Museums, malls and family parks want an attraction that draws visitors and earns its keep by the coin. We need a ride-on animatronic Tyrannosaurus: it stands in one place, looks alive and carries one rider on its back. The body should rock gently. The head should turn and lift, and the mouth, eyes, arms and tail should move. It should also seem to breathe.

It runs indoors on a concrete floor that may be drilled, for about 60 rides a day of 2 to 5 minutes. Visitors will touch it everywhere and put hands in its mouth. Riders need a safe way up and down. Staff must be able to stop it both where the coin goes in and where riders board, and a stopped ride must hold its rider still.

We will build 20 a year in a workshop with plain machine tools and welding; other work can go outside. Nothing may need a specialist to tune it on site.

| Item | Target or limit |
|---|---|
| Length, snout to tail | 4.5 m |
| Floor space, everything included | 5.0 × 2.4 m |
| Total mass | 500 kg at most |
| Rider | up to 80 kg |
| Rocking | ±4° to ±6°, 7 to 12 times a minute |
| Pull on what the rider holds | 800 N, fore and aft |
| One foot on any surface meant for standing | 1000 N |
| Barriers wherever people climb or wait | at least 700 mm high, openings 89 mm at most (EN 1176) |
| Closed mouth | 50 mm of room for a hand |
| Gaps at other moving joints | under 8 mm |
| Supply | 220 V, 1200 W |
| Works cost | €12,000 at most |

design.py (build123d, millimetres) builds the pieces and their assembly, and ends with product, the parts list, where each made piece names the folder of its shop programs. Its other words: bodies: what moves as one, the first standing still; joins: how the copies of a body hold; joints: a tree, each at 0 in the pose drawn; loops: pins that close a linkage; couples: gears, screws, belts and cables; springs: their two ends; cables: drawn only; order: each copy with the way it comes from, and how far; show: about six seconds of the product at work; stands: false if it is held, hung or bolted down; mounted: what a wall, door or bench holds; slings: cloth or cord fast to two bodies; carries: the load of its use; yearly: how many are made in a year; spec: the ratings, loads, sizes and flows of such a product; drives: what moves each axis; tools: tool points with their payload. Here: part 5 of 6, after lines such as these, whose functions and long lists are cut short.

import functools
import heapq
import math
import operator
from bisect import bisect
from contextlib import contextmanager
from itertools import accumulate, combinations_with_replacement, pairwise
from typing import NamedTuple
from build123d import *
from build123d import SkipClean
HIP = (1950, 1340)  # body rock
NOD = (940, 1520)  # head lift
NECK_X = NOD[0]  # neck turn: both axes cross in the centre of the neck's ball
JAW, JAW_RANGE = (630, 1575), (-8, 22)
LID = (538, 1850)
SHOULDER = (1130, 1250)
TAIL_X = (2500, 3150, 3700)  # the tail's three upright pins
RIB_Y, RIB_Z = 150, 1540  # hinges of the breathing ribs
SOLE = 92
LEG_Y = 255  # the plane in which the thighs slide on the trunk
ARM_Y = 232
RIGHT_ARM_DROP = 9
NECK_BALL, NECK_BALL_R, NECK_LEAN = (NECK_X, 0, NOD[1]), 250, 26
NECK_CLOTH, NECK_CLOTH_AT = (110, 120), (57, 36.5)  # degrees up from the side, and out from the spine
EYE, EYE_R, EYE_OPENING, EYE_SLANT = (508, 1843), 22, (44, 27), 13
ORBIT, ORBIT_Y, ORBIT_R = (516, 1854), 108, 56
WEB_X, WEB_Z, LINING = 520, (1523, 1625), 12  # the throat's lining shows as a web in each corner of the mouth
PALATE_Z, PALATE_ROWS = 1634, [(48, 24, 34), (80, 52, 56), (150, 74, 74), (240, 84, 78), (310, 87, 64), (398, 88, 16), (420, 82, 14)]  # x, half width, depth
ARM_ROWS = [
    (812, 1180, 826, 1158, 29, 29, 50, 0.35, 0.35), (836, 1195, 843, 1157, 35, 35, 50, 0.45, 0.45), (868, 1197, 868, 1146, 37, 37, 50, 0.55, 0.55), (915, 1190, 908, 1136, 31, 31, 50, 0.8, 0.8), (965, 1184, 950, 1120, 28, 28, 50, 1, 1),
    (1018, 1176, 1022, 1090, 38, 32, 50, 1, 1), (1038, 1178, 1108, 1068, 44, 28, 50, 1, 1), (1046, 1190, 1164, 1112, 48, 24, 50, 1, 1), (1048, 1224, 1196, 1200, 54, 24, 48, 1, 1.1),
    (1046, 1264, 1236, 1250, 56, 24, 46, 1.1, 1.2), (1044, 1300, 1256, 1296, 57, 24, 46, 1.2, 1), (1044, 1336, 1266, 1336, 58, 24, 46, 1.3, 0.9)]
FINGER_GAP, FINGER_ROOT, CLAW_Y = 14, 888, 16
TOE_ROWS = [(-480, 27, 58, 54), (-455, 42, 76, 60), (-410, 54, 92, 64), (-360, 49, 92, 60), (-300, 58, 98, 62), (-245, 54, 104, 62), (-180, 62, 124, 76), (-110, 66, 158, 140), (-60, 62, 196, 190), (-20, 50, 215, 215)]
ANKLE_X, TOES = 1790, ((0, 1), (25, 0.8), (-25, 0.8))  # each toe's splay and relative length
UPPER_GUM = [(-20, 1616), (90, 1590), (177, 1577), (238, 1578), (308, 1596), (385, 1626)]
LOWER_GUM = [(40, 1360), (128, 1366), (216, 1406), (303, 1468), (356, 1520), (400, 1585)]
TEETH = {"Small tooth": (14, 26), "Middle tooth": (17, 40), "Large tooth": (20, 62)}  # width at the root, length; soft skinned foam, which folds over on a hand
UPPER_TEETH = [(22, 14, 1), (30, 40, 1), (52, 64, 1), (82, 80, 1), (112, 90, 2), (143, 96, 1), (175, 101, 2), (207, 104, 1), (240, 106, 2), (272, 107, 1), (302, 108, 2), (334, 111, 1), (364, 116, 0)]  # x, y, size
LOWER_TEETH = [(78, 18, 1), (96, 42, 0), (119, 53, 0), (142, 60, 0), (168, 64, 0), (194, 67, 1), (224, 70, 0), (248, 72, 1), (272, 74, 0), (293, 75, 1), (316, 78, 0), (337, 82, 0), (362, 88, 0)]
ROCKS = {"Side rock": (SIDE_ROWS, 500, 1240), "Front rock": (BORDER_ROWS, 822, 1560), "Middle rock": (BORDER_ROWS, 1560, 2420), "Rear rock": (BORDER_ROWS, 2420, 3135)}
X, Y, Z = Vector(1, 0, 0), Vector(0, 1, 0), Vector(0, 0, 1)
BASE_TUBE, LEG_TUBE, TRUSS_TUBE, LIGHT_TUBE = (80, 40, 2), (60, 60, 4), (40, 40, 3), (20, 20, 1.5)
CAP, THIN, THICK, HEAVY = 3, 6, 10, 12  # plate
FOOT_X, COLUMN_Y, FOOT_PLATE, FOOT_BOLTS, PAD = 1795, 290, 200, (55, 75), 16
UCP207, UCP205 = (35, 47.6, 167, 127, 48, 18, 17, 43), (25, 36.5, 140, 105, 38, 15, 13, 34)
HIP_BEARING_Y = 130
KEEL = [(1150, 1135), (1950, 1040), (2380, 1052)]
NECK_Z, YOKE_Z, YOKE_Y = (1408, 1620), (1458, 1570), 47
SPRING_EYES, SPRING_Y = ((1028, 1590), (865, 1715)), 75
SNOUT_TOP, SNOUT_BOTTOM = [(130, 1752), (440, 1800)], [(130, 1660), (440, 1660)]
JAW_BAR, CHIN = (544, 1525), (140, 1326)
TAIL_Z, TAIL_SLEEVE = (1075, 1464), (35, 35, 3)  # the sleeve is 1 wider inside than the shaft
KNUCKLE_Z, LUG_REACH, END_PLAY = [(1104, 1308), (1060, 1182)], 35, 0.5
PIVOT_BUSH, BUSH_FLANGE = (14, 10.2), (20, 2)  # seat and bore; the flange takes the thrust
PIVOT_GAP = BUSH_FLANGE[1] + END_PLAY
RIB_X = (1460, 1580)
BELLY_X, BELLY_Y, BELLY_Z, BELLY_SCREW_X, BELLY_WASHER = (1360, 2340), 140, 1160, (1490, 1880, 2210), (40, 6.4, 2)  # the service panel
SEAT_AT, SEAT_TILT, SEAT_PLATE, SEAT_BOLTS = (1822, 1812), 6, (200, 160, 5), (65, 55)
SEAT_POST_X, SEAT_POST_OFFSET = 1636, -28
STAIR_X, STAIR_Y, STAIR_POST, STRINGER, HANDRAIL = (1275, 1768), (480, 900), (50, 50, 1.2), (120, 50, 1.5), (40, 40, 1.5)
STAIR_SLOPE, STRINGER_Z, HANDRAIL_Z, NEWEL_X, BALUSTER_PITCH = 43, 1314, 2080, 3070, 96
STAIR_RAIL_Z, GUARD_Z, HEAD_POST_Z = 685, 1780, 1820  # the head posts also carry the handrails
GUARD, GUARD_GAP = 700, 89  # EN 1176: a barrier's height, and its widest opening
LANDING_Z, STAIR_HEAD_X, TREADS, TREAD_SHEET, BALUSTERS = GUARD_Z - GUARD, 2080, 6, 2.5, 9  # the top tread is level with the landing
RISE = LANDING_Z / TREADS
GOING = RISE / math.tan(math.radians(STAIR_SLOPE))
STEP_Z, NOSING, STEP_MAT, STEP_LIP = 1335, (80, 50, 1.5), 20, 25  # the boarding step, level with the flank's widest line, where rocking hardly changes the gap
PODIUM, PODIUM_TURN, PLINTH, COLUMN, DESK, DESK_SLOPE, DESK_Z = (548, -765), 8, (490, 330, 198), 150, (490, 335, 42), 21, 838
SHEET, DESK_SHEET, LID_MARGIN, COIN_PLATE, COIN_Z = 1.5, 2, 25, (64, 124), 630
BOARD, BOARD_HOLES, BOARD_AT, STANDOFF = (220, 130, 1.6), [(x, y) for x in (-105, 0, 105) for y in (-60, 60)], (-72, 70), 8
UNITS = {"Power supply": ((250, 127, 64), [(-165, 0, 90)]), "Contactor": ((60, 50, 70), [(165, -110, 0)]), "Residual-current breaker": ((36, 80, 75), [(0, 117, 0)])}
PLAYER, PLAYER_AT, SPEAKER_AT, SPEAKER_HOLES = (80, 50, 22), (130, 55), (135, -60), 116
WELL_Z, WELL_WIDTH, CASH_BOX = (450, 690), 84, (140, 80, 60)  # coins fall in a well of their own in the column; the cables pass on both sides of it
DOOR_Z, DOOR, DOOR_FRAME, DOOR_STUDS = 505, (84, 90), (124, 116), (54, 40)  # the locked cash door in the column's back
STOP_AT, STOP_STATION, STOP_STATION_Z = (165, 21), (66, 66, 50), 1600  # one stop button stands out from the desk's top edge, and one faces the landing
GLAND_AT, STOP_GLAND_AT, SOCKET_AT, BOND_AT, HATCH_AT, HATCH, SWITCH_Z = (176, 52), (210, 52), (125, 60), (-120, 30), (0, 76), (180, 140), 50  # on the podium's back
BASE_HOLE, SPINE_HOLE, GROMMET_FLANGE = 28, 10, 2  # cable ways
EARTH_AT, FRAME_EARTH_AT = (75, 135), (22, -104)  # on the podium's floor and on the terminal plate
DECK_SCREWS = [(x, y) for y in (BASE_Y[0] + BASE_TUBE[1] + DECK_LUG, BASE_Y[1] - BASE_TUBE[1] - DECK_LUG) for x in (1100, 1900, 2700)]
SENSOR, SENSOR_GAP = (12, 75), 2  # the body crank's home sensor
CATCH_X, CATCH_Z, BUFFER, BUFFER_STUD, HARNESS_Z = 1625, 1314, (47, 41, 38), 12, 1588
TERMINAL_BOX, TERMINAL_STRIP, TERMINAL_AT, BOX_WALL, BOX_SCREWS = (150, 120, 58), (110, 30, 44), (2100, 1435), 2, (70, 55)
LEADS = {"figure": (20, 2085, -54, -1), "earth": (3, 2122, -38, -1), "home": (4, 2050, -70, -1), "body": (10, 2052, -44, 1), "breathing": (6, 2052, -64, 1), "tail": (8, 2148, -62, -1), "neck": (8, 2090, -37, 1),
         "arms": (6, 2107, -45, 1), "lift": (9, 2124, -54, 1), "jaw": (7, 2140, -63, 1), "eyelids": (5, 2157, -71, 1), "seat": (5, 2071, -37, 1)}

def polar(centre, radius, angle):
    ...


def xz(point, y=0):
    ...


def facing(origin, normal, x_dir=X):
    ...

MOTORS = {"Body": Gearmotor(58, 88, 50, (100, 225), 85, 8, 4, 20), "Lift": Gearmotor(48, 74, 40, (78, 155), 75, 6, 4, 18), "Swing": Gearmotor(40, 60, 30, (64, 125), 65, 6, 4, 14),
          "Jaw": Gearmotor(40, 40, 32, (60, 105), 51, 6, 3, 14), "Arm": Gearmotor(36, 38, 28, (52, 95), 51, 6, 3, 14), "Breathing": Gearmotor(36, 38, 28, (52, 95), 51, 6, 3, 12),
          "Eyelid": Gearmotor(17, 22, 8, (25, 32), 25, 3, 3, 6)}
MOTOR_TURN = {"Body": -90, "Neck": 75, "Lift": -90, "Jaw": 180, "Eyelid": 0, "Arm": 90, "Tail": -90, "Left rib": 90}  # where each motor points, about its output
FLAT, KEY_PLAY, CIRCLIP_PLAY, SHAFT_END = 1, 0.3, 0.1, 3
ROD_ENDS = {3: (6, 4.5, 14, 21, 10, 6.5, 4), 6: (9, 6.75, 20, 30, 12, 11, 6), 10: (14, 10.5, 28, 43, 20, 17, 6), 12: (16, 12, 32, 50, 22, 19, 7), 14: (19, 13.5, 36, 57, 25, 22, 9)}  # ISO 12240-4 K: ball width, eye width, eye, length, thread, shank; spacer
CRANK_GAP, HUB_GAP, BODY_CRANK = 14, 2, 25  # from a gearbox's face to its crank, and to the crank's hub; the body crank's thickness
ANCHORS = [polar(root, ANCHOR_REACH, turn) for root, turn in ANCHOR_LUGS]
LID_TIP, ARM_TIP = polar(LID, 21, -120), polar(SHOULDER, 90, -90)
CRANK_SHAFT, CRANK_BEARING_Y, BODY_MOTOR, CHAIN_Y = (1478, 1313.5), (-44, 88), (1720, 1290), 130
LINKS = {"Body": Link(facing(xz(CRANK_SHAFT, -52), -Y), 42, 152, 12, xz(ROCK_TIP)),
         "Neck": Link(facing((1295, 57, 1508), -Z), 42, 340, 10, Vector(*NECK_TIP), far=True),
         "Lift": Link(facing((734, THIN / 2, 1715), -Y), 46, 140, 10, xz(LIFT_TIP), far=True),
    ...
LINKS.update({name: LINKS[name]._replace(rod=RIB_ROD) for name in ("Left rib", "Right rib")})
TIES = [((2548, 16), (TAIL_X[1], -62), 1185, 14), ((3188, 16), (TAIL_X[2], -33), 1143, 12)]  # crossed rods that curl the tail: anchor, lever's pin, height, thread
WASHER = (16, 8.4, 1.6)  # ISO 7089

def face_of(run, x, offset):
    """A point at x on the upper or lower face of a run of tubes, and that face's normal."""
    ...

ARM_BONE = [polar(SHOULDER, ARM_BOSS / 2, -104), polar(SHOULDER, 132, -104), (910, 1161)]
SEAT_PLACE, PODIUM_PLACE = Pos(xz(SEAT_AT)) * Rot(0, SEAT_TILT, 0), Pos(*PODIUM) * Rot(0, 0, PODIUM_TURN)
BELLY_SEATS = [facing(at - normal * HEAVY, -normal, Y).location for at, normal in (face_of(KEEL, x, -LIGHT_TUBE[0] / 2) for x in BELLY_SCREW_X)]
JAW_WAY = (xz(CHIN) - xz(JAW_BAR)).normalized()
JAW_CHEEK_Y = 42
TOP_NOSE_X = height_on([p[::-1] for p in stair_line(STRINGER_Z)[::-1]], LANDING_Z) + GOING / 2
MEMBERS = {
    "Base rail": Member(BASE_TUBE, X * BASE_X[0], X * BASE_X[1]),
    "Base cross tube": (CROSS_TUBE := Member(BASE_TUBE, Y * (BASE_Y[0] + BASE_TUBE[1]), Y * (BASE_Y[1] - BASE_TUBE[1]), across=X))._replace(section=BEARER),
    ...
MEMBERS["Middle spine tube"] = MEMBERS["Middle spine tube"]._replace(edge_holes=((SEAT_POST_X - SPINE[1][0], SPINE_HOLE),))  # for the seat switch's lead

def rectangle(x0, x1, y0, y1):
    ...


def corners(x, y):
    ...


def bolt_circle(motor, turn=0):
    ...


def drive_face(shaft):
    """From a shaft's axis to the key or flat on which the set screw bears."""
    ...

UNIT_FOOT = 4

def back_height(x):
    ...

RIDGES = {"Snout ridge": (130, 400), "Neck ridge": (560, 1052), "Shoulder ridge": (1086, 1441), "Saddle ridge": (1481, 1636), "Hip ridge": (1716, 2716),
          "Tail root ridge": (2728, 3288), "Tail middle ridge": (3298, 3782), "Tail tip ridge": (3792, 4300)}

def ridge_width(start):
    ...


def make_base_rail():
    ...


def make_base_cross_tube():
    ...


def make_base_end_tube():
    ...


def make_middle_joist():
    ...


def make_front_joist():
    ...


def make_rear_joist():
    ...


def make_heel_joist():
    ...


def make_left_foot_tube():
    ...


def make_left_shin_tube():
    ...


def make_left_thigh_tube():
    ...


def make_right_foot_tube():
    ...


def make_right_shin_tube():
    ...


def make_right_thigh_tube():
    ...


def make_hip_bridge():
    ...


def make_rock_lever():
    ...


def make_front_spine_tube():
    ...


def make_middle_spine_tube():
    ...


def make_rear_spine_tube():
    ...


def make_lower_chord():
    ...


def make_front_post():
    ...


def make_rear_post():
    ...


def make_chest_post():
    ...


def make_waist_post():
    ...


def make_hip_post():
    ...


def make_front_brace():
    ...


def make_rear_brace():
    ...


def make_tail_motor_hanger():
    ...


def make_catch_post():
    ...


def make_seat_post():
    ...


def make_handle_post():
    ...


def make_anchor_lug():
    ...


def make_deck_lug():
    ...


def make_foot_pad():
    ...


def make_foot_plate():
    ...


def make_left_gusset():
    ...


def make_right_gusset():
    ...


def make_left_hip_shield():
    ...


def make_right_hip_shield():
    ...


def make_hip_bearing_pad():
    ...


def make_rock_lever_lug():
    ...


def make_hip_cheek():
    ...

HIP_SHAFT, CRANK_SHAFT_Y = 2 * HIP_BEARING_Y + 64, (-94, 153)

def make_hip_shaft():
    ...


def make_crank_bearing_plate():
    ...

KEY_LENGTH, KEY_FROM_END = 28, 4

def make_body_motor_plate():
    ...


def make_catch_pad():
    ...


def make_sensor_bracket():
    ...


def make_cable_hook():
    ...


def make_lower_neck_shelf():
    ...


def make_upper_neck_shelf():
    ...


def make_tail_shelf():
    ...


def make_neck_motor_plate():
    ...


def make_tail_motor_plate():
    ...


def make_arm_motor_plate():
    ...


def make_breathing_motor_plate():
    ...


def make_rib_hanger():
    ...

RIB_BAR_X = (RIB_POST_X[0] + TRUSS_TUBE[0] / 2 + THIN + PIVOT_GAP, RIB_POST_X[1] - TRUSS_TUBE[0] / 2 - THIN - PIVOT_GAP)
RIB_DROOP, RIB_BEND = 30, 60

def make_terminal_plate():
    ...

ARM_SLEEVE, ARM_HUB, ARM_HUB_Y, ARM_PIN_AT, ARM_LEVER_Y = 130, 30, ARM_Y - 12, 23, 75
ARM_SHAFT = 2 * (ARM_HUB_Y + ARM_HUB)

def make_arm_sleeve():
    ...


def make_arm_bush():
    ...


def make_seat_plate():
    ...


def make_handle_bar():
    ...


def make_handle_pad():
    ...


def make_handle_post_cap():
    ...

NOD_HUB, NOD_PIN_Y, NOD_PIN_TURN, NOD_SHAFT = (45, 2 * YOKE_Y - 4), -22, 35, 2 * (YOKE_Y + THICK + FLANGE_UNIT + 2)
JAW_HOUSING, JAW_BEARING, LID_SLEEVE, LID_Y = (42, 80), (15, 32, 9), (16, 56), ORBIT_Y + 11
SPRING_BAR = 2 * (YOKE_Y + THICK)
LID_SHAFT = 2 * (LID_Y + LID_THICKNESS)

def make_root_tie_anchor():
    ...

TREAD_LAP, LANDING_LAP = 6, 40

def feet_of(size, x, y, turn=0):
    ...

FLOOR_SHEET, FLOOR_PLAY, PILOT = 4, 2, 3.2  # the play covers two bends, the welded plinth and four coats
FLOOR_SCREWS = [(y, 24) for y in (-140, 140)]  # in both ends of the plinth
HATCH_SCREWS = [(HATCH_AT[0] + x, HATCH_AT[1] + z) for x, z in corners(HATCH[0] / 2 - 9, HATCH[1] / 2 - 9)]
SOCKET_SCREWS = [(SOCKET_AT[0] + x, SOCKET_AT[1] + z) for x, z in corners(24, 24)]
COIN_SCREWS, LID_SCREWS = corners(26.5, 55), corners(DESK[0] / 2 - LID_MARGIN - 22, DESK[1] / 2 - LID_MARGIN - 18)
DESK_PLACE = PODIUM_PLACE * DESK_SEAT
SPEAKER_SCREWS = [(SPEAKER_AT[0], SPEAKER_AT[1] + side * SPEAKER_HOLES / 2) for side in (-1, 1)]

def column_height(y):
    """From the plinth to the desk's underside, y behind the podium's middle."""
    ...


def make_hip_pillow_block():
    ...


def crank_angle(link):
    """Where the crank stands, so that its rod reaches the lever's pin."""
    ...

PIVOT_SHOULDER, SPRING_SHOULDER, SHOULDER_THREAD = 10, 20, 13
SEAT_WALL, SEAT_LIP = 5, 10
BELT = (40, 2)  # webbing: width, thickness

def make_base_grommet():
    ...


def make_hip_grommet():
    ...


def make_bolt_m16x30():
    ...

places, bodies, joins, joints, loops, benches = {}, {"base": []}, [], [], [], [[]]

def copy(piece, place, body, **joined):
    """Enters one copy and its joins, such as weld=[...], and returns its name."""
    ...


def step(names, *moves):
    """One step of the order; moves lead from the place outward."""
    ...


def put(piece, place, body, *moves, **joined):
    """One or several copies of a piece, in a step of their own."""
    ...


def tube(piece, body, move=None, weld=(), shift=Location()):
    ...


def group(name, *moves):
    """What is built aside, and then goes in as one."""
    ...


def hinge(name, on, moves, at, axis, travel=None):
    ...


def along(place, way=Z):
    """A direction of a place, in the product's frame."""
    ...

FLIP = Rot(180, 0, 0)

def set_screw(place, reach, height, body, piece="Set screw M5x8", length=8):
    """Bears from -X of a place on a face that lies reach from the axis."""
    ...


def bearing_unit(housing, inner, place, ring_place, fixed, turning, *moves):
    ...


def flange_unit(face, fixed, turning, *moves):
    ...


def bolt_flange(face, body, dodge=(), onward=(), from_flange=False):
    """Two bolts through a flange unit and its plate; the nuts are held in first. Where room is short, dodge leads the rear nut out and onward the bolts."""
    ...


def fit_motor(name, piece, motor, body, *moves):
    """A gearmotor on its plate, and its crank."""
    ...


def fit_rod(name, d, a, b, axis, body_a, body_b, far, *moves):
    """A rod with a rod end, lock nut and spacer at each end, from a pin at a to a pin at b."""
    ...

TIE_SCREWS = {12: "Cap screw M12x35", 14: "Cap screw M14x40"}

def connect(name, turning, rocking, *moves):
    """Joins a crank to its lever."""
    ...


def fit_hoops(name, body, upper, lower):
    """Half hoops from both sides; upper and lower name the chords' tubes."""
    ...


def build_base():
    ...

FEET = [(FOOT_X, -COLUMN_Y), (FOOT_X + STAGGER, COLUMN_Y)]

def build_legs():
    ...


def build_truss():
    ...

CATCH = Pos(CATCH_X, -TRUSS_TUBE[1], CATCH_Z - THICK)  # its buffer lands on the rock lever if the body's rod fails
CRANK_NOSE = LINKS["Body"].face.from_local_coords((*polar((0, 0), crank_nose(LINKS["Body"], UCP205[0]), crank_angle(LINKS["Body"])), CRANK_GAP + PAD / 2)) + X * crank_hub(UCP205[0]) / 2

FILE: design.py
SENSOR_SEAT = facing((CATCH_X - TRUSS_TUBE[0] / 2 - CAP, CRANK_NOSE.Y, CRANK_NOSE.Z), X, Y).location
TERMINAL_FACE = facing(xz(TERMINAL_AT, -TRUSS_TUBE[1] / 2), -Y).location
BODY_MOTOR_FACE = facing(xz(BODY_MOTOR, TRUSS_TUBE[1] / 2 + THICK + MOTORS["Body"].depth), Y).location


def build_trunk():
    with group("truss", Z * 600):
        build_truss()
        put("Catch buffer", CATCH * FLIP, "trunk", -Z * 30)
    spots = [Pos(HIP[0] + x, y, HIP[1] - UCP207[1]) for x, y in corners(UCP207[3] / 2, HIP_BEARING_Y)]
    put("Bolt M14x45", [p * Pos(0, 0, UCP207[5]) for p in spots], "base", Z * 60)
    put("Lock nut M14", [p * Pos(0, 0, -THICK) * FLIP for p in spots], "base", -Z * 500)
    hinge("body rock", "base", "trunk", xz(HIP), Y, (-5, 5))
    put("Terminal box", TERMINAL_FACE * Pos(0, 0, THIN), "trunk", -Y * 100)
    entry = facing((*LEADS["figure"][1:3], TERMINAL_AT[1] - TERMINAL_BOX[1] / 2), -Z).location
    put("Figure gland nut", entry * Pos(0, 0, -BOX_WALL) * FLIP, "trunk", -Y * 60)
    put("Figure gland", entry, "trunk", -Z * 20)
    for lead, (_, x, y, way) in LEADS.items():
        if lead != "figure":
            put("Box grommet", facing((x, y, TERMINAL_AT[1] + way * (TERMINAL_BOX[1] / 2 + GROMMET_FLANGE)), Z * -way), "trunk", Z * way * 10, press=["Terminal box-1"])
    frame_earth = TERMINAL_FACE * Pos(*FRAME_EARTH_AT, THIN) * Rot(0, 0, 90)
    put("Earth lug", frame_earth, "trunk", -Y * 50)
    put("Button screw M4x6", frame_earth * Pos(0, 0, 1), "trunk", -Y * 20)
    put("Terminal strip", TERMINAL_FACE * Pos(0, 0, THIN + BOX_WALL), "trunk", -Y * 100)
    put("Button screw M4x10", [TERMINAL_FACE * Pos(*p, THIN + BOX_WALL + UNIT_FOOT) for p in feet_of(TERMINAL_STRIP, 0, 0)], "trunk", -Y * 60)
    lid = TERMINAL_FACE * Pos(0, 0, THIN + TERMINAL_BOX[2])
    put("Terminal box lid", lid, "trunk", -Y * 50)
    put("Button screw M4x6", [lid * Pos(*p, BOX_WALL) for p in corners(*BOX_SCREWS)], "trunk", -Y * 20)

def build_body_drive():
    link, motor = LINKS["Body"], MOTORS["Body"]
    shaft = facing(xz(CRANK_SHAFT), -Y).location * Rot(0, 0, crank_angle(link))
    with group("crank shaft", -Z * 40, Y * 500):
        axle = put("Crank shaft", shaft * Pos(0, 0, -CRANK_SHAFT_Y[1]), "body crank")
        for y, side in zip(CRANK_BEARING_Y, (-1, 1)):
            block = facing(xz(CRANK_SHAFT, y), Y * -side, X * -side).location
            bearing_unit("Crank pillow block", "Crank bearing ring", block, block * Rot(0, 0, 90), "trunk", "body crank", Y * side * 150)
        for y in (CRANK_SHAFT_Y[0] + KEY_FROM_END + KEY_LENGTH / 2, CRANK_SHAFT_Y[1] - KEY_FROM_END - KEY_LENGTH / 2):
            put("Key", shaft * facing((7 - drive_face(25), 0, -y), -X, Z).location, "body crank", along(shaft, -X) * 20, press=axle)
    spots = [Pos(CRANK_SHAFT[0] + side * UCP205[3] / 2, y, CRANK_SHAFT[1] + UCP205[1]) for side in (-1, 1) for y in CRANK_BEARING_Y]
    put("Bolt M10x40", [p * Pos(0, 0, THICK) for p in spots], "trunk", Z * 50)
    put("Lock nut M10", [p * Pos(0, 0, -UCP205[5]) * FLIP for p in spots], "trunk", -Z * 30)
    put("Body crank", shaft * Pos(0, 0, CRANK_GAP - link.face.origin.Y), "body crank", -Y * 100)
    set_screw(shaft, drive_face(25), CRANK_GAP - link.face.origin.Y + BODY_CRANK / 2, "body crank")
    step([copy("Body gearmotor", BODY_MOTOR_FACE * Rot(0, 0, MOTOR_TURN["Body"]), "trunk"), copy("Body gearmotor output", BODY_MOTOR_FACE, "body motor")], Y * 300)
    seats = [BODY_MOTOR_FACE * Pos(*p, -motor.depth - THICK) * FLIP for p in bolt_circle(motor)]
    put("Washer M8", seats, "trunk", -Y * 30)
    put("Cap screw M8x25", [p * Pos(0, 0, WASHER[2]) for p in seats], "trunk", -Y * 30)
    small, large = facing(xz(BODY_MOTOR, CHAIN_Y), Y).location, shaft * Pos(0, 0, -CHAIN_Y) * FLIP
    for piece, place, bore, body in (("Motor sprocket", small, motor.shaft, "body motor"), ("Crank sprocket", large, UCP205[0], "body crank")):
        put(piece, place, body, Y * 100)
        set_screw(place, drive_face(bore), 14, body)
    for y, side in zip(CRANK_SHAFT_Y, (-1, 1)):
        put("Circlip 25", facing(xz(CRANK_SHAFT, y - side * (SHAFT_END - CIRCLIP_PLAY / 2)), Y * side), "body crank", Y * side * 10)
    benches[-1].append({"put": [copy("Chain", facing(xz(CRANK_SHAFT, CHAIN_Y), -Y), "trunk")], "in_place": "wound"})  # laid on open, and closed with a connecting link
    put("Sensor nut", SENSOR_SEAT * FLIP, "trunk", -Y * 50)
    put("Home sensor", facing(CRANK_NOSE + X * SENSOR_GAP, X, Y), "trunk", X * 80)
    put("Sensor nut", SENSOR_SEAT * Pos(0, 0, CAP), "trunk", X * 20)
    hinge("body crank", "trunk", "body crank", xz(CRANK_SHAFT, CHAIN_Y), -Y)
    hinge("body motor", "trunk", "body motor", xz(BODY_MOTOR, CHAIN_Y), -Y)
    connect("Body", "body crank", "base", -Y * 100)


def build_breathing():
    """Two hinged pairs of ribs press the soft flanks out from inside."""
    fit_motor("Left rib", "Breathing", "Breathing", "trunk", X * 26, -Y * 400)
    for side, name in ((-1, "Left"), (1, "Right")):
        body, link = f"{name.lower()} flank", LINKS[f"{name} rib"]
        for number, (x, way) in enumerate(zip(RIB_BAR_X, (-1, 1)), 1):
            put("Pivot bush", facing((x + way * END_PLAY, side * RIB_Y, RIB_Z), X * way, Y), "trunk", X * way * -20, press=[f"Rib hanger-{number}"])
        with group(body, Y * side * 300):
            bar = put("Rib bar", facing((RIB_BAR_X[0], side * RIB_Y, RIB_Z), X, Y), body)
            put("Rib lever", facing((link.face.origin.X - CRANK_GAP - link.lift, side * RIB_Y, RIB_Z), -X, Y * -side), body, -X * 150, weld=bar)
            heading = Vector(0, *polar((0, 0), 1, -90 + side * (90 - RIB_DROOP)))
            put("Rib", [facing(Vector(x, side * RIB_Y, RIB_Z) + heading * 8, X * -side, heading) for x in RIB_X], body, Y * side * 100, weld=bar)
        for x, way in zip(RIB_BAR_X, (-1, 1)):
            put("Pivot screw", facing((x + way * PIVOT_SHOULDER, side * RIB_Y, RIB_Z), X * way, Y), body, X * way * 30)
        pin = connect(f"{name} rib", "breathing crank", body, -X * 12, -Z * 30, -Y * 400)
    put("Cap screw M6x40", pin, "breathing crank", -X * 42, Y * 100, Z * 500)
    hinge("breathing", "trunk", "left flank", (RIB_BAR_X[0], -RIB_Y, RIB_Z), X, (-3.8, 0))
    hinge("right flank", "trunk", "right flank", (RIB_BAR_X[0], RIB_Y, RIB_Z), -X)


def build_arm_drive():
    fit_motor("Arm", "Arm", "Arm", "trunk")
    shaft = put("Arm shaft", facing(xz(SHOULDER, -ARM_SHAFT / 2), Y), "arms", Y * 500)
    lever = put("Arm lever", facing(xz(SHOULDER, THICK / 2 - ARM_LEVER_Y), -Y), "arms", -Y * 250)
    collar = put("Arm hub", facing(xz(SHOULDER, ARM_LEVER_Y - THICK / 2), Y), "arms", Y * 250)
    for y, held in ((-ARM_LEVER_Y, lever), (ARM_LEVER_Y - THICK / 2 + ARM_PIN_AT, collar)):
        put("Small spring pin", facing(xz(SHOULDER, y), X, Y), "arms", -X * 150, press=shaft + held)
    connect("Arm", "arm crank", "arms", -Z * 150)
    hinge("arms", "trunk", "arms", xz(SHOULDER), Y, (-15, 15))


def build_skull():
    web = put("Head plate", facing(xz(NOD, THIN / 2), -Y), "head")
    hub, housing, sleeve, _ = (put(piece, facing(xz(at, -length / 2), Y), "head", Y * 150, weld=web) for piece, at, length in (
        ("Head hub", NOD, NOD_HUB[1]), ("Jaw bearing housing", JAW, JAW_HOUSING[1]), ("Eyelid sleeve", LID, LID_SLEEVE[1]), ("Spring bar", SPRING_EYES[1], SPRING_BAR)))
    for side in (-1, 1):
        put("Head gusset", facing((NOD[0] - NOD_HUB[0] / 2, side * THIN / 2, NOD[1] + side * THICK / 2), Z * -side, -X), "head", Y * side * 100, weld=web + hub)
    upper, lower = (put("Snout pad", facing(xz(run[1]), X, Y), "head", -X * 50, weld=web) for run in (SNOUT_TOP, SNOUT_BOTTOM))
    tube("Nose tube", "head", -X * 50, tube("Snout tube", "head", -X * 50, upper) + tube("Palate tube", "head", -X * 50, lower))
    tube("Nape tube", "head", Y * 100, web + tube("Crown tube", "head", Z * 50, web))
    tube("Lower throat tube", "head", Y * 100, tube("Upper throat tube", "head", -Z * 50, web))
    pin = put("Jaw pin", facing(xz(JAW, -JAW_CHEEK_Y), Y), "jaw", Y * 150)
    for side in (-1, 1):
        put("Eyelid bush", facing(xz(LID, side * (LID_SLEEVE[1] / 2 + 2.5)), Y * -side), "head", Y * side * 50, press=sleeve)
        seat = facing(xz(JAW, side * JAW_HOUSING[1] / 2), Y * -side)
        step([copy("Jaw bearing outer ring", seat, "head", press=housing), copy("Jaw bearing inner ring", seat, "jaw", press=pin)], Y * side * 50)
    for name in ("Lift", "Jaw", "Eyelid"):
        fit_motor(name, name, name, "head")
    put("Eyelid shaft", facing(xz(LID, -LID_SHAFT / 2), Z, Y), "eyelids", Y * 300)
    lever = facing(xz(LID, -LID_SLEEVE[1] / 2 - 3), -Y, xz(LID_TIP) - xz(LID)).location
    collar = facing(xz(LID, LID_SLEEVE[1] / 2 + 3), Y, -Z).location
    for piece, place, height in (("Eyelid lever", lever, THIN / 2), ("Eyelid collar", collar, 4)):
        put(piece, place, "eyelids", along(place) * 150)
        set_screw(place, 3, height, "eyelids", "Set screw M3x5", 5)
    connect("Eyelid", "eyelid crank", "eyelids", -Z * 40, -Y * 200)
    with group("jaw frame", JAW_WAY * 500):
        cross = tube("Jaw cross tube", "jaw")
        tube("Jaw tube", "jaw", JAW_WAY * 50, cross)
        tube("Jaw tube", "jaw", -Y * 50, cross, Pos(xz(JAW_BAR)) * Location(Vector(), JAW_WAY, 180) * Pos(-xz(JAW_BAR)))
        put("Left jaw cheek", facing(xz(JAW, -JAW_CHEEK_Y), -Y), "jaw", -Y * 50, weld=cross)
        put("Right jaw cheek", facing(xz(JAW, JAW_CHEEK_Y + THICK), -Y), "jaw", Y * 50, weld=cross)
    for side in (-1, 1):
        put("Cap screw M6x20", facing(xz(JAW, side * (JAW_CHEEK_Y + THICK)), Y * side), "jaw", Y * side * 30)
    connect("Jaw", "jaw crank", "jaw", Z * 40, -Y * 200)
    hinge("jaw", "head", "jaw", xz(JAW), -Y, JAW_RANGE)
    hinge("eyelids", "head", "eyelids", xz(LID), -Y, (0, 60))
    return hub


def build_neck():
    fit_motor("Neck", "Neck", "Swing", "trunk", Z * 28, Y * 400)
    shelves = [facing((NECK_X, 0, z), way) for z, way in zip(NECK_Z, (Z, -Z))]
    with group("head", -X * 600):
        hub = build_skull()
        with group("yoke", X * 500):
            floor = put("Yoke floor", Pos(NECK_X, 0, YOKE_Z[0] - THICK), "yoke")
            put("Neck shaft", shelves[0].location * Pos(0, 0, 2), "yoke", -Z * 100, weld=floor)
            left = put("Left yoke side", facing(xz(NOD, -YOKE_Y), -Y), "yoke", -Y * 100, weld=floor)
            roof = put("Yoke roof", Pos(NECK_X, 0, YOKE_Z[1]), "yoke", Z * 100, weld=left)
            put("Neck shaft", shelves[1].location * Pos(0, 0, 2), "yoke", Z * 100, weld=roof)
            put("Right yoke side", facing(xz(NOD, YOKE_Y + THICK), -Y), "yoke", Y * 200, weld=floor + roof)
            for face in shelves:
                flange_unit(face, "trunk", "yoke", face.z_dir * -80)
        axle = put("Head shaft", facing(xz(NOD, -NOD_SHAFT / 2), Y), "head", Y * 250)
        pin = Pos(xz(NOD, NOD_PIN_Y)) * Rot(0, 90 + NOD_PIN_TURN, 0)
        put("Large spring pin", pin, "head", along(pin) * 250, press=hub + axle)
        for side in (-1, 1):
            face = facing(xz(NOD, side * (YOKE_Y + THICK)), Y * side, X * side)
            flange_unit(face, "yoke", "head", Y * side * 100)
            bolt_flange(face, "yoke", from_flange=True)
            eyes = [xz(eye, side * SPRING_Y) for eye in SPRING_EYES]
            put("Balance spring", facing(eyes[0], Y, eyes[1] - eyes[0]), "yoke", Y * side * 100)  # it is stretched onto its two screws with a hook
            for eye, body in zip(SPRING_EYES, ("yoke", "head")):
                put("Spring screw", facing(xz(eye, side * (SPRING_BAR / 2 + SPRING_SHOULDER)), Y * side), body, Y * side * 40)
        connect("Lift", "lift crank", "yoke", Z * 45, -Y * 200)
    for face in shelves:
        bolt_flange(face, "trunk", [X * 85], [-Y * 30, face.z_dir * -400])
    connect("Neck", "neck crank", "yoke", Y * 300)
    hinge("neck turn", "trunk", "yoke", (NECK_X, 0, NOD[1]), Z, (-20, 20))
    hinge("head lift", "yoke", "head", xz(NOD), Y, (-10, 10))


TAIL_BODIES = ("trunk", "tail root", "tail middle", "tail tip")


def tail_cage(k, root):
    """Two chords, an end post, and the lugs for the next pin."""
    body = TAIL_BODIES[k + 1]
    chords = [tube(f"{body.capitalize()} {which} tube", body, X * 100, root)[0] for which in ("upper", "lower")]
    post = tube(f"{body.capitalize()} end post", body, X * 100, chords)
    put("Tail lug", [Pos(TAIL_X[k + 1], 0, z) for z in (KNUCKLE_Z[k][0] - THIN, KNUCKLE_Z[k][1])], body, X * 100, weld=post)
    return post


def build_tail():
    fit_motor("Tail", "Tail", "Swing", "trunk", Z * 28, Y * 400)
    shelves = [facing((TAIL_X[0], 0, z), way) for z, way in zip(TAIL_Z, (Z, -Z))]
    with group("tail root", -Y * 400):
        sleeve = tube("Tail root sleeve", "tail root")
        put("Tail lever", Pos(TAIL_X[0], 0, LINKS["Tail"].face.origin.Z - 60), "tail root", -Z * 200, weld=sleeve)
        caps = [put("Tail sleeve cap", facing(end, way), "tail root", way * 50, weld=sleeve)[0] for end, way in ((MEMBERS["Tail root sleeve"].a, -Z), (MEMBERS["Tail root sleeve"].b, Z))]
        put("Tail shaft", Pos(TAIL_X[0], 0, TAIL_Z[0] + 2), "tail root", Z * 400, weld=caps)
        put("Middle tie anchor", Pos(TAIL_X[1], 0, TIES[1][2] - HEAVY), "tail root", Y * 100, weld=tail_cage(0, sleeve))
        for face in shelves:
            flange_unit(face, "trunk", "tail root", face.z_dir * -80)
    for face in shelves:
        bolt_flange(face, "trunk")
    connect("Tail", "tail crank", "tail root", -Y * 300)
    hinge("tail swing", "trunk", "tail root", (TAIL_X[0], 0, sum(TAIL_Z) / 2), Z, (-12, 12))
    for k, (anchor, pin, z, d) in enumerate(TIES):
        body, x, (low, high) = TAIL_BODIES[k + 2], TAIL_X[k + 1], KNUCKLE_Z[k]
        for number, (end, way) in enumerate(((low, -1), (high, 1)), 2 * k + 1):
            put("Pivot bush", facing((x, 0, end - way * BUSH_FLANGE[1]), Z * way), TAIL_BODIES[k + 1], Z * way * -20, press=[f"Tail lug-{number}"])
        with group(body, -Y * 200):
            post = put(f"{body.capitalize()} knuckle", facing((x, 0, low + PIVOT_GAP), Y, Z), body)
            put(f"{body.capitalize()} lever", Pos(x, 0, z - HEAVY), body, Z * 150, weld=post)
            tube("Tail tip tube", body, X * 100, post) if k else tail_cage(1, post)
        for end, way in ((low, -1), (high, 1)):
            put("Pivot screw", facing((x, 0, end + way * (PIVOT_SHOULDER - PIVOT_GAP)), Z * way), body, Z * way * 30)
        hinge(body, TAIL_BODIES[k + 1], body, (x, 0, (low + high) / 2), Z)
        level = z + ROD_ENDS[d][6] + ROD_ENDS[d][0] / 2
        pins = fit_rod(f"{body.capitalize()} tie rod", d, Vector(*anchor, level), Vector(*pin, level), Z, TAIL_BODIES[k], body, False, -Y * 300)
        for place, carrier in zip(pins, (TAIL_BODIES[k], body)):
            put(TIE_SCREWS[d], place, carrier, Z * 42)


def build_cages():
    tube("Rear keel tube", "trunk", -Z * 100, ["Rear post-1"] + tube("Front keel tube", "trunk", -Z * 100, ["Front post-1"]))
    for seat, x in zip(BELLY_SEATS, BELLY_SCREW_X):
        put("Belly boss", seat * FLIP, "trunk", -Z * 50, weld=["Front keel tube-1" if x < KEEL[1][0] else "Rear keel tube-1"])
    return {"Trunk": fit_hoops("Trunk", "trunk", ("Front spine tube", "Middle spine tube", "Rear spine tube"), ("Front keel tube", "Rear keel tube")),
            "Snout": fit_hoops("Snout", "head", ("Snout tube",), ("Palate tube",)),
            "Neck": fit_hoops("Neck", "head", ("Crown tube", "Nape tube"), ("Upper throat tube", "Lower throat tube")),
            **{name: fit_hoops(name, name.lower(), (f"{name} upper tube",), (f"{name} lower tube",)) for name in ("Tail root", "Tail middle")}}


def line_seat_lead():
    """The grommets go in once all is welded."""
    spine = MEMBERS["Middle spine tube"]
    under_seat = spine.plane.location * Pos(spine.edge_holes[0][0], -TRUSS_TUBE[0] / 2 - GROMMET_FLANGE) * Rot(-90, 0, 0)
    put("Spine grommet", under_seat, "trunk", along(under_seat) * -60, press=["Middle spine tube-1"])
    put("Seat grommet", SEAT_PLACE * Pos(SEAT_POST_OFFSET, 0, SEAT_PLATE[2] + GROMMET_FLANGE) * FLIP, "trunk", along(SEAT_PLACE) * 20, press=["Seat plate-1"])


def build_seat():
    top = SEAT_PLACE * Pos(0, 0, SEAT_PLATE[2])
    seat = put("Seat", top, "trunk", Z * 300)
    rear, side = SEAT_BOLTS
    put("Belt half", [top * Pos(rear, way * side, SEAT_WALL) * Rot(0, 0, 90 * way) for way in (-1, 1)], "trunk", along(top) * 300)
    for piece, x, height in (("Button screw M8x20", -rear, SEAT_WALL), ("Button screw M8x25", rear, SEAT_WALL + BELT[1])):  # the rear pair also holds the belt
        put(piece, [top * Pos(x, y, height) for y in (-side, side)], "trunk", along(top) * 30)
    for x, y in corners(*SEAT_BOLTS):
        put("Lock nut M8", SEAT_PLACE * Pos(x, y) * FLIP, "trunk", along(top) * -20, Y * y * 8)
    put("Seat switch", top * Pos(SEAT_POST_OFFSET, 0, SEAT_WALL), "trunk", Z * 300, glue=seat)


def rails(piece, x, y, heights, posts):
    return [tube(piece, "base", (X if piece == "Short stair rail" else Y) * 100, posts, Pos(x, y, z))[0] for z in heights]


def barrier(piece, x, y, post):
    """A kerb and a top rail from a post, with evenly spaced bars between them."""
    pair = rails(piece, x, y, (LANDING_Z + STAIR_POST[0] / 2, GUARD_Z - STAIR_POST[0] / 2), post)
    run, bar = MEMBERS[piece].b, LIGHT_TUBE[0]
    bays = math.ceil((run.length + bar) / (GUARD_GAP + bar))
    for k in range(1, bays):
        tube("Guard bar", "base", Z.cross(run.normalized()) * 100, pair, Pos(x, y) * Pos(run.normalized() * (k * (run.length + bar) / bays - bar / 2)))
    return pair


STOP_STATION_SEAT = facing((STAIR_X[1] - STAIR_POST[0] / 2 - STOP_STATION[1] / 2 - 3, STAIR_Y[1] + STAIR_POST[0] / 2, STOP_STATION_Z), -Y, -Z).location


def build_stair():
    half, (x0, x1), x2, (y0, y1) = STAIR_POST[0] / 2, STAIR_X, STAIR_HEAD_X, STAIR_Y
    kerb, level = LANDING_Z + half, STEP_Z - CAP - half
    beside_figure = (kerb, (kerb + level) / 2, level)
    with group("stair", Y * 800):
        near_front = tube("Tall stair post", "base", shift=Pos(x0, y0))
        end = barrier("Short stair rail", x0, y0 + half, near_front)
        far_front = tube("Tall stair post", "base", Y * 100, end, Pos(x0, y1))
        near = rails("Long stair rail", x0 + half, y0, beside_figure, near_front)
        far = barrier("Long stair rail", x0 + half, y1, far_front)
        nosing = tube("Landing nosing", "base", -Y * 100, [near[2]], Pos(x0 + half, y0 - half - NOSING[0] / 2, level))
        boarding = put("Boarding step", Pos(x0, y0, STEP_Z - CAP), "base", Z * 100, weld=[near[2], *nosing])
        near_back, far_back = tube("Tall stair post", "base", X * 100, near, Pos(x1, y0)), tube("Tall stair post", "base", X * 100, far, Pos(x1, y1))
        near_rear, far_rear = barrier("Head rail", x1 + half, y0, near_back), barrier("Head rail", x1 + half, y1, far_back)
        near_head, far_head = tube("Tall head post", "base", X * 100, near_rear, Pos(x2, y0)), tube("Tall head post", "base", X * 100, far_rear, Pos(x2, y1))
        landing = put("Landing", Pos(x1, (y0 + y1) / 2, LANDING_Z - CAP), "base", -Z * LANDING_Z, weld=[run[0] for run in (end, near, far, near_rear, far_rear)])
        rails("Short stair rail", x1, y0 + half, [LANDING_Z - CAP - half], near_back + far_back + landing)
        for x, posts in ((x0, near_front + far_front), (x1, near_back + far_back)):
            rails("Short stair rail", x, y0 + half, [STAIR_RAIL_Z], posts)
        for y, posts in ((y0, near_front + near_back), (y1, far_front + far_back)):
            rails("Long stair rail", x0 + half, y, [STAIR_RAIL_Z], posts)
        for spot, post in zip(rectangle(x0, x1, y0, y1), (near_front, near_back, far_back, far_front)):
            put("Stair foot", Pos(*spot), "base", -Z * 50, weld=post)
        for spot, post in zip([*rectangle(x0, x1, y0, y1), (x2, y0), (x2, y1)], (near_front, near_back, far_back, far_front, near_head, far_head)):
            put("Stair post cap", Pos(*spot, HEAD_POST_Z if post in (near_head, far_head) else GUARD_Z), "base", Z * 50, weld=post)
        put("Stop station plate", STOP_STATION_SEAT * Pos(0, 0, -FLOOR_SHEET), "base", Y * 50, weld=far_back)
        stringers = tube("Stringer", "base", X * 100, near_head, Pos(0, y0)) + tube("Stringer", "base", X * 100, far_head, Pos(0, y1))
        below = []
        for k in range(1, TREADS + 1):
            place = Pos(TOP_NOSE_X + (TREADS - k) * GOING - (GOING + TREAD_LAP) / 2, (y0 + y1) / 2, k * RISE) * FLIP
            below = put("Tread", place, "base", X * 400, weld=stringers + below + (landing + near_head + far_head) * (k == TREADS))
        for side, stringer, head in ((Pos(0, y0 - y1, 0), stringers[:1], near_head), (Location(), stringers[1:], far_head)):
            uprights = tube("Newel", "base", Z * 100, stringer, side)
            for k in range(BALUSTERS):
                uprights += tube("Baluster", "base", Z * 100, stringer, side * Pos(-k * BALUSTER_PITCH, 0, k * BALUSTER_PITCH * math.tan(math.radians(STAIR_SLOPE))))
            put("Handrail cap", side * facing(MEMBERS["Handrail"].b, X, Z).location, "base", X * 50, weld=tube("Handrail", "base", Y * 100, uprights + head, side))
        put("Step mat", Pos(x0, y0, STEP_Z - CAP + THIN), "base", Z * 100, glue=boarding)
        put("Stop station", STOP_STATION_SEAT, "base", -Y * 100)
        put("Cap screw M4x8", [STOP_STATION_SEAT * Pos(*p, UNIT_FOOT) for p in feet_of(STOP_STATION, 0, 0)], "base", -Y * 100)


def on_plinth_back(spot, out=0):
    return PODIUM_PLACE * facing((spot[0], PLINTH[1] / 2 + out, spot[1]), Y).location


def build_podium():
    floor, desk, up = PODIUM_PLACE * Pos(0, 0, FLOOR_SHEET), DESK_PLACE, along(DESK_PLACE)
    right, behind = along(PODIUM_PLACE, X), along(PODIUM_PLACE, Y)
    put("Podium floor", PODIUM_PLACE, "base", -Y * 500)
    for piece, (size, spots) in UNITS.items():
        put(piece, [floor * Pos(x, y) * Rot(0, 0, turn) for x, y, turn in spots], "base", Z * 200)
        put("Cap screw M4x8", [floor * Pos(x, y, UNIT_FOOT) for spot in spots for x, y in feet_of(size, *spot)], "base", Z * 100)
    put("Earth lug", floor * Pos(*EARTH_AT), "base", Z * 100)
    put("Button screw M4x5", floor * Pos(*EARTH_AT, 1), "base", Z * 100)
    with group("podium", Z * 120, -Y * 600):
        plinth = put("Plinth", PODIUM_PLACE * Pos(0, 0, PLINTH[2]) * FLIP, "base")
        for side in (-1, 1):
            put("Plinth end", PODIUM_PLACE * facing(X * side * PLINTH[0] / 2, X * -side, Y * -side).location, "base", right * side * 50, weld=plinth)
            tube("Plinth stiffener", "base", -Z * 250, plinth, PODIUM_PLACE * Pos(side * COLUMN / 2, 0, PLINTH[2] - SHEET - LIGHT_TUBE[0] / 2))
        column = put("Column", PODIUM_PLACE * facing((0, -COLUMN / 2, PLINTH[2] + column_height(-COLUMN / 2) / 2), Y, Z).location, "base", Z * 100, weld=plinth)
        well = PODIUM_PLACE * Pos(0, SHEET - COLUMN / 2, WELL_Z[0])
        shelf = put("Coin well floor", well * Pos(0, 0, -SHEET), "base", behind * 200, weld=column)
        for x in (-WELL_WIDTH / 2 - SHEET, WELL_WIDTH / 2):
            put("Coin well side", well * facing(X * x, X, Y).location, "base", behind * 200, weld=column + shelf)
        back = PODIUM_PLACE * facing((0, COLUMN / 2, PLINTH[2]), -Y).location
        column += put("Column back", back, "base", behind * 200, weld=plinth + column)
        with group("desk", Z * 200):
            shell = put("Desk", desk, "base", weld=column)
            put("Standoff", [desk * Pos(*BOARD_AT) * Pos(*p) for p in BOARD_HOLES], "base", up * -20, press=shell)
            with group("desk frame", up * 100):
                frame = put("Desk frame", desk * Pos(0, 0, DESK[2] - SHEET), "base", weld=shell)
                put("Lid ledge", [desk * Rot(0, 0, turn) * Pos(LID_SCREWS[1][0], 0, DESK[2] - SHEET - FLOOR_SHEET) for turn in (0, 180)], "base", up * -20, weld=frame)
        put("Mains gland", [on_plinth_back(p) for p in (GLAND_AT, STOP_GLAND_AT)], "base", behind * 50)
        put("Gland nut", [on_plinth_back(p, -SHEET) * FLIP for p in (GLAND_AT, STOP_GLAND_AT)], "base", behind * -20)
        bond = on_plinth_back(BOND_AT, -SHEET) * FLIP
        put("Button screw M4x10", on_plinth_back(BOND_AT), "base", behind * 20)
        put("Earth lug", bond, "base", behind * -20)
        put("Lock nut M4", bond * Pos(0, 0, 1), "base", behind * -20)
        put("Figure socket", on_plinth_back(SOCKET_AT), "base", behind * 50)
        put("Tapping screw", [on_plinth_back(p, 3) for p in SOCKET_SCREWS], "base", behind * 70)
        stop = desk * facing((STOP_AT[0], DESK[1] / 2, STOP_AT[1]), Y).location
        put("Stop button nut", stop * Pos(0, 0, -DESK_SHEET) * FLIP, "base", along(stop) * -45, up * 100)
        put("Stop button", stop, "base", along(stop) * 60)
        put("Cash box", PODIUM_PLACE * Pos(0, 0, WELL_Z[0]) * Rot(0, 0, 90), "base", Z * 15, behind * 300, rests=shelf)
        door = PODIUM_PLACE * facing((0, COLUMN / 2, DOOR_Z), Y, -X).location
        step([copy("Cash door frame", door, "base"), copy("Cash door", door, "base")], behind * 60)
        put("Lock nut M4", [door * Pos(*p, -SHEET) * FLIP for p in corners(*DOOR_STUDS)], "base", behind * -25, -Z * 600)
        coin = PODIUM_PLACE * facing((0, -COLUMN / 2, COIN_Z), -Y).location
        put("Coin acceptor", coin, "base", behind * -200)
        put("Tapping screw", [coin * Pos(*p, 3) for p in COIN_SCREWS], "base", behind * -30)
    for side in (-1, 1):
        seats = [PODIUM_PLACE * facing((side * PLINTH[0] / 2, *p), X * side, Y).location for p in FLOOR_SCREWS]
        put("Floor sleeve", [seat * FLIP for seat in seats], "base", right * side * 12)
        put("Button screw M4x10", seats, "base", right * side * 12)
    put("Service hatch", on_plinth_back(HATCH_AT) * Rot(0, 0, 180), "base", behind * 50)
    put("Tapping screw", [on_plinth_back(p, SHEET) for p in HATCH_SCREWS], "base", behind * 20)
    put("Control board", desk * Pos(*BOARD_AT, STANDOFF), "base", up * 100)
    put("Cap screw M3x6", [desk * Pos(*BOARD_AT) * Pos(*p, STANDOFF + BOARD[2]) for p in BOARD_HOLES], "base", up * 60)
    for piece, at, foot, screws in (("Loudspeaker", SPEAKER_AT, 3, SPEAKER_SCREWS), ("Sound player", PLAYER_AT, UNIT_FOOT, feet_of(PLAYER, *PLAYER_AT))):
        put(piece, desk * Pos(*at, DESK_SHEET), "base", up * 100)
        put("Button screw M4x12", [desk * Pos(*p) * FLIP for p in screws], "base", up * -20)
        put("Lock nut M4", [desk * Pos(*p, DESK_SHEET + foot) for p in screws], "base", up * 60)
    put("Desk lid", desk * Pos(0, 0, DESK[2] - SHEET), "base", up * 50)
    put("Button screw M4x6", [desk * Pos(*p, DESK[2]) for p in LID_SCREWS], "base", up * 20)


SIDES = {-1: "Left", 1: "Right"}


def fit_halves(name, body, carriers):
    """Foam from both sides, glued to its frame and along the middle."""
    halves = []
    for side, hand in SIDES.items():
        halves += put(f"{hand} {name}", Location(), body, Y * side * 600, glue=carriers[side] + halves)
    return halves


def fit_teeth(rows, gum, way, body, halves):
    for side, half in zip(SIDES, halves):
        roots = [(list(TEETH)[size], *face_of(gum, x, 0), side * y) for x, y, size in rows]
        step([copy(piece, facing(root + Y * y, normal * way, Y.cross(normal)), body, glue=[half]) for piece, root, normal, y in roots], Z * way * 10, Y * side * 300)


def dress_body(hoops):
    """The trunk's foam is glued to the hoops everywhere but inside the flank's groove."""
    trunk, cloths = [], {}
    for side, hand in SIDES.items():
        with group(f"{hand.lower()} trunk", Y * side * 600):
            trunk += put(f"{hand} trunk", Location(), "trunk", glue=hoops["Trunk"][side] + trunk)
            cloth = Pos(NECK_BALL) * Rot(side * (NECK_CLOTH_AT[0] - 90), 0, 0) * Rot(0, 90 - NECK_CLOTH_AT[1], 0)
            cloths[side] = put("Neck cloth", cloth, "trunk", -X * 400, glue=trunk[-1:])
    with group("belly", -Z * 300, -X * 1200):
        left = put("Left belly", Location(), "trunk")
        put("Right belly", Location(), "trunk", Y * 100, glue=left + put("Belly washer", BELLY_SEATS, "trunk", Y * 100, glue=left))
    for seat in BELLY_SEATS:
        put("Cap screw M6x10", seat * Pos(0, 0, BELLY_WASHER[2]), "trunk", along(seat) * 200)
    # The head's three drives are reached by slitting its middle seam, which is then glued again
    head = put("Left head", Location(), "head", -Y * 600, glue=hoops["Snout"][-1] + hoops["Neck"][-1] + cloths[-1])
    lining = put("Throat lining", facing((WEB_X, 0, JAW[1]), -Y, Z), "head", Y * 300, glue=head)
    head += put("Right head", Location(), "head", Y * 600, glue=hoops["Snout"][1] + hoops["Neck"][1] + cloths[1] + lining + head)
    put("Palate", Pos(0, 0, PALATE_Z) * Rot(-90, 0, 0), "head", -Z * 70, -X * 500, glue=head)
    jaw = fit_halves("jaw", "jaw", {-1: ["Jaw tube-2"], 1: ["Jaw tube-1"]})
    put("Tongue", Location(), "jaw", Vector(-30, 0, 5), -X * 500, glue=jaw)
    fit_teeth(LOWER_TEETH, LOWER_GUM, 1, "jaw", jaw)
    fit_teeth(UPPER_TEETH, UPPER_GUM, -1, "head", head)
    raised = (xz(EYE) - xz(LID)).rotate(Axis.Y, 60)
    for side, half in zip(SIDES, head):
        put("Eye", facing(xz(EYE, side * ORBIT_Y), Y * side), "head", Y * side * 100, glue=[half])
        put("Eyelid", facing(xz(LID, side * LID_Y), Y * side, raised), "eyelids", Y * side * 100, glue=["Eyelid shaft-1"])
        put(f"{SIDES[side]} brow", Location(), "head", Y * side * 100, glue=[half])
    tails = [fit_halves(body, body, hoops.get(body.capitalize(), dict.fromkeys(SIDES, ["Tail tip tube-1"]))) for body in TAIL_BODIES[1:]]
    for (piece, (x, _)), body, halves in zip(RIDGES.items(), ("head", "head", "trunk", "trunk", *TAIL_BODIES), (head, head, trunk, trunk, trunk, *tails)):
        put(piece, facing((x, ridge_width(x) / 2, back_height(x)), -Y), body, Z * 8, -Y * 400, glue=halves)


def dress_limbs():
    for (side, hand), (x, _) in zip(SIDES.items(), FEET):
        column = [f"{hand} {limb} tube-1" for limb in ("foot", "shin", "thigh")]
        leg = put(f"{hand} outer leg", Pos(0, side * LEG_Y), "base", Y * side * 400, glue=column)
        leg += put(f"{hand} inner leg", Pos(0, side * LEG_Y), "base", X * 1500, glue=leg)
        foot = Pos(x + ANKLE_X - FOOT_X, side * LEG_Y, SOLE)
        toes = put(f"{hand} toes", foot * Rot(90, 0, 0), "base", -X * 600, glue=leg)
        for turn, size in TOES:
            claw = foot * Rot(0, 0, turn) * facing((TOE_ROWS[0][0] * size, 0, 26), -X, -Z).location
            put("Toe claw", claw, "base", along(claw) * 100, glue=toes)
        arm = Pos(xz(SHOULDER)) * Rot(0, -RIGHT_ARM_DROP * (side > 0), 0) * Pos(-xz(SHOULDER))
        middle = arm * Pos(0, side * ARM_Y)
        with group(f"{hand.lower()} arm", Y * side * 200):
            hub = put("Arm hub", arm * facing(xz(SHOULDER, side * ARM_HUB_Y), Y * side).location, "arms")
            bone = put("Arm bone", middle * facing(xz(ARM_BONE[0]), Y, xz(ARM_BONE[1]) - xz(ARM_BONE[0])).location, "arms", -Z * 50, weld=hub)
            inner = put(f"{hand} inner arm", middle, "arms", Y * side * -100, glue=bone)
        pin = arm * facing(xz(SHOULDER, side * (ARM_HUB_Y + ARM_PIN_AT)), X, Y).location
        put("Small spring pin", pin, "arms", along(pin) * -30, Y * side * 200, press=hub + ["Arm shaft-1"])
        outer = put(f"{hand} outer arm", middle, "arms", Y * side * 200, glue=inner + bone)
        top, bottom = xz(ARM_ROWS[0][:2]), xz(ARM_ROWS[0][2:4])
        for y, half in ((-CLAW_Y * side, inner), (CLAW_Y * side, outer)):
            put("Hand claw", middle * facing((top + bottom) / 2 + Y * y, Y.cross(bottom - top), bottom - top).location, "arms", -X * 50, glue=half)


build_base()
build_legs()
build_trunk()
build_body_drive()
build_breathing()
build_arm_drive()
build_neck()
build_tail()
hoop_copies = build_cages()
line_seat_lead()
decks = put("Rock deck", Pos(0, 0, BASE_TUBE[0]), "base", -Y * 1000) + put("Turf deck", Pos(0, 0, BASE_TUBE[0]), "base", Y * 1000)
put("Button screw M6x20", [Pos(*p, SOLE) for p in DECK_SCREWS], "base", Z * 30)
for spot in ANCHORS:
    put("Anchor plug", Pos(*spot, SOLE + GROMMET_FLANGE) * FLIP, "base", Z * 30, press=[decks[spot[1] > 0]])
dress_body(hoop_copies)
dress_limbs()
build_seat()
build_stair()
build_podium()
for rock in ROCKS:
    put(rock, Location(), "base", *((Z * 100, -X * 1200) if rock == "Side rock" else (Z * 220, -Y * 1600)), glue=decks[:1])

if __name__ == "__main__":
    assembly = Compound(children=[
        *[place * make_base_rail() for place in places["Base rail"]],  # Base rail
        *[place * make_base_end_tube() for place in places["Base end tube"]],  # Base end tube
        *[place * make_base_cross_tube() for place in places["Base cross tube"]],  # Base cross tube
        *[place * make_anchor_lug() for place in places["Anchor lug"]],  # Anchor lug
        *[place * make_deck_lug() for place in places["Deck lug"]],  # Deck lug
        *[place * make_foot_pad() for place in places["Foot pad"]],  # Foot pad

        *[place * make_middle_joist() for place in places["Middle joist"]],  # Middle joist
        *[place * make_front_joist() for place in places["Front joist"]],  # Front joist
        *[place * make_rear_joist() for place in places["Rear joist"]],  # Rear joist
        *[place * make_heel_joist() for place in places["Heel joist"]],  # Heel joist
        *[place * make_base_grommet() for place in places["Base grommet"]],  # Base grommet
        *[place * make_hip_bridge() for place in places["Hip bridge"]],  # Hip bridge
        *[place * make_left_hip_shield() for place in places["Left hip shield"]],  # Left hip shield
        *[place * make_left_thigh_tube() for place in places["Left thigh tube"]],  # Left thigh tube
        *[place * make_left_shin_tube() for place in places["Left shin tube"]],  # Left shin tube
        *[place * make_left_foot_tube() for place in places["Left foot tube"]],  # Left foot tube
        *[place * make_foot_plate() for place in places["Foot plate"]],  # Foot plate
        *[place * make_left_gusset() for place in places["Left gusset"]],  # Left gusset
        *[place * make_right_hip_shield() for place in places["Right hip shield"]],  # Right hip shield
        *[place * make_right_thigh_tube() for place in places["Right thigh tube"]],  # Right thigh tube
        *[place * make_right_shin_tube() for place in places["Right shin tube"]],  # Right shin tube
        *[place * make_right_foot_tube() for place in places["Right foot tube"]],  # Right foot tube
        *[place * make_right_gusset() for place in places["Right gusset"]],  # Right gusset
        *[place * make_hip_bearing_pad() for place in places["Hip bearing pad"]],  # Hip bearing pad
        *[place * make_rock_lever() for place in places["Rock lever"]],  # Rock lever
        *[place * make_rock_lever_lug() for place in places["Rock lever lug"]],  # Rock lever lug
        *[place * make_hip_grommet() for place in places["Hip grommet"]],  # Hip grommet
        *[place * make_bolt_m16x30() for place in places["Bolt M16x30"]],  # Bolt M16x30
        *[place * make_lower_chord() for place in places["Lower chord"]],  # Lower chord
        *[place * make_front_post() for place in places["Front post"]],  # Front post
        *[place * make_rear_post() for place in places["Rear post"]],  # Rear post
        *[place * make_chest_post() for place in places["Chest post"]],  # Chest post
        *[place * make_waist_post() for place in places["Waist post"]],  # Waist post
        *[place * make_hip_post() for place in places["Hip post"]],  # Hip post
        *[place * make_front_brace() for place in places["Front brace"]],  # Front brace
        *[place * make_rear_brace() for place in places["Rear brace"]],  # Rear brace
        *[place * make_middle_spine_tube() for place in places["Middle spine tube"]],  # Middle spine tube
        *[place * make_front_spine_tube() for place in places["Front spine tube"]],  # Front spine tube
        *[place * make_rear_spine_tube() for place in places["Rear spine tube"]],  # Rear spine tube
        *[place * make_hip_cheek() for place in places["Hip cheek"]],  # Hip cheek
        *[place * make_hip_shaft() for place in places["Hip shaft"]],  # Hip shaft
        *[place * make_lower_neck_shelf() for place in places["Lower neck shelf"]],  # Lower neck shelf
        *[place * make_upper_neck_shelf() for place in places["Upper neck shelf"]],  # Upper neck shelf
        *[place * make_tail_shelf() for place in places["Tail shelf"]],  # Tail shelf
        *[place * make_root_tie_anchor() for place in places["Root tie anchor"]],  # Root tie anchor
        *[place * make_crank_bearing_plate() for place in places["Crank bearing plate"]],  # Crank bearing plate
        *[place * make_body_motor_plate() for place in places["Body motor plate"]],  # Body motor plate
        *[place * make_arm_motor_plate() for place in places["Arm motor plate"]],  # Arm motor plate
        *[place * make_breathing_motor_plate() for place in places["Breathing motor plate"]],  # Breathing motor plate
        *[place * make_neck_motor_plate() for place in places["Neck motor plate"]],  # Neck motor plate
        *[place * make_tail_motor_hanger() for place in places["Tail motor hanger"]],  # Tail motor hanger
        *[place * make_tail_motor_plate() for place in places["Tail motor plate"]],  # Tail motor plate
        *[place * make_rib_hanger() for place in places["Rib hanger"]],  # Rib hanger
        *[place * make_cable_hook() for place in places["Cable hook"]],  # Cable hook
        *[place * make_catch_post() for place in places["Catch post"]],  # Catch post
        *[place * make_catch_pad() for place in places["Catch pad"]],  # Catch pad
        *[place * make_sensor_bracket() for place in places["Sensor bracket"]],  # Sensor bracket
        *[place * make_terminal_plate() for place in places["Terminal plate"]],  # Terminal plate
        *[place * make_arm_sleeve() for place in places["Arm sleeve"]],  # Arm sleeve
        *[place * make_seat_post() for place in places["Seat post"]],  # Seat post
        *[place * make_seat_plate() for place in places["Seat plate"]],  # Seat plate
        *[place * make_handle_pad() for place in places["Handle pad"]],  # Handle pad
        *[place * make_handle_post() for place in places["Handle post"]],  # Handle post
        *[place * make_handle_bar() for place in places["Handle bar"]],  # Handle bar
        *[place * make_handle_post_cap() for place in places["Handle post cap"]],  # Handle post cap
        *[place * make_arm_bush() for place in places["Arm bush"]],  # Arm bush
        *[place * make_hip_pillow_block() for place in places["Hip pillow block"]],  # Hip pillow block
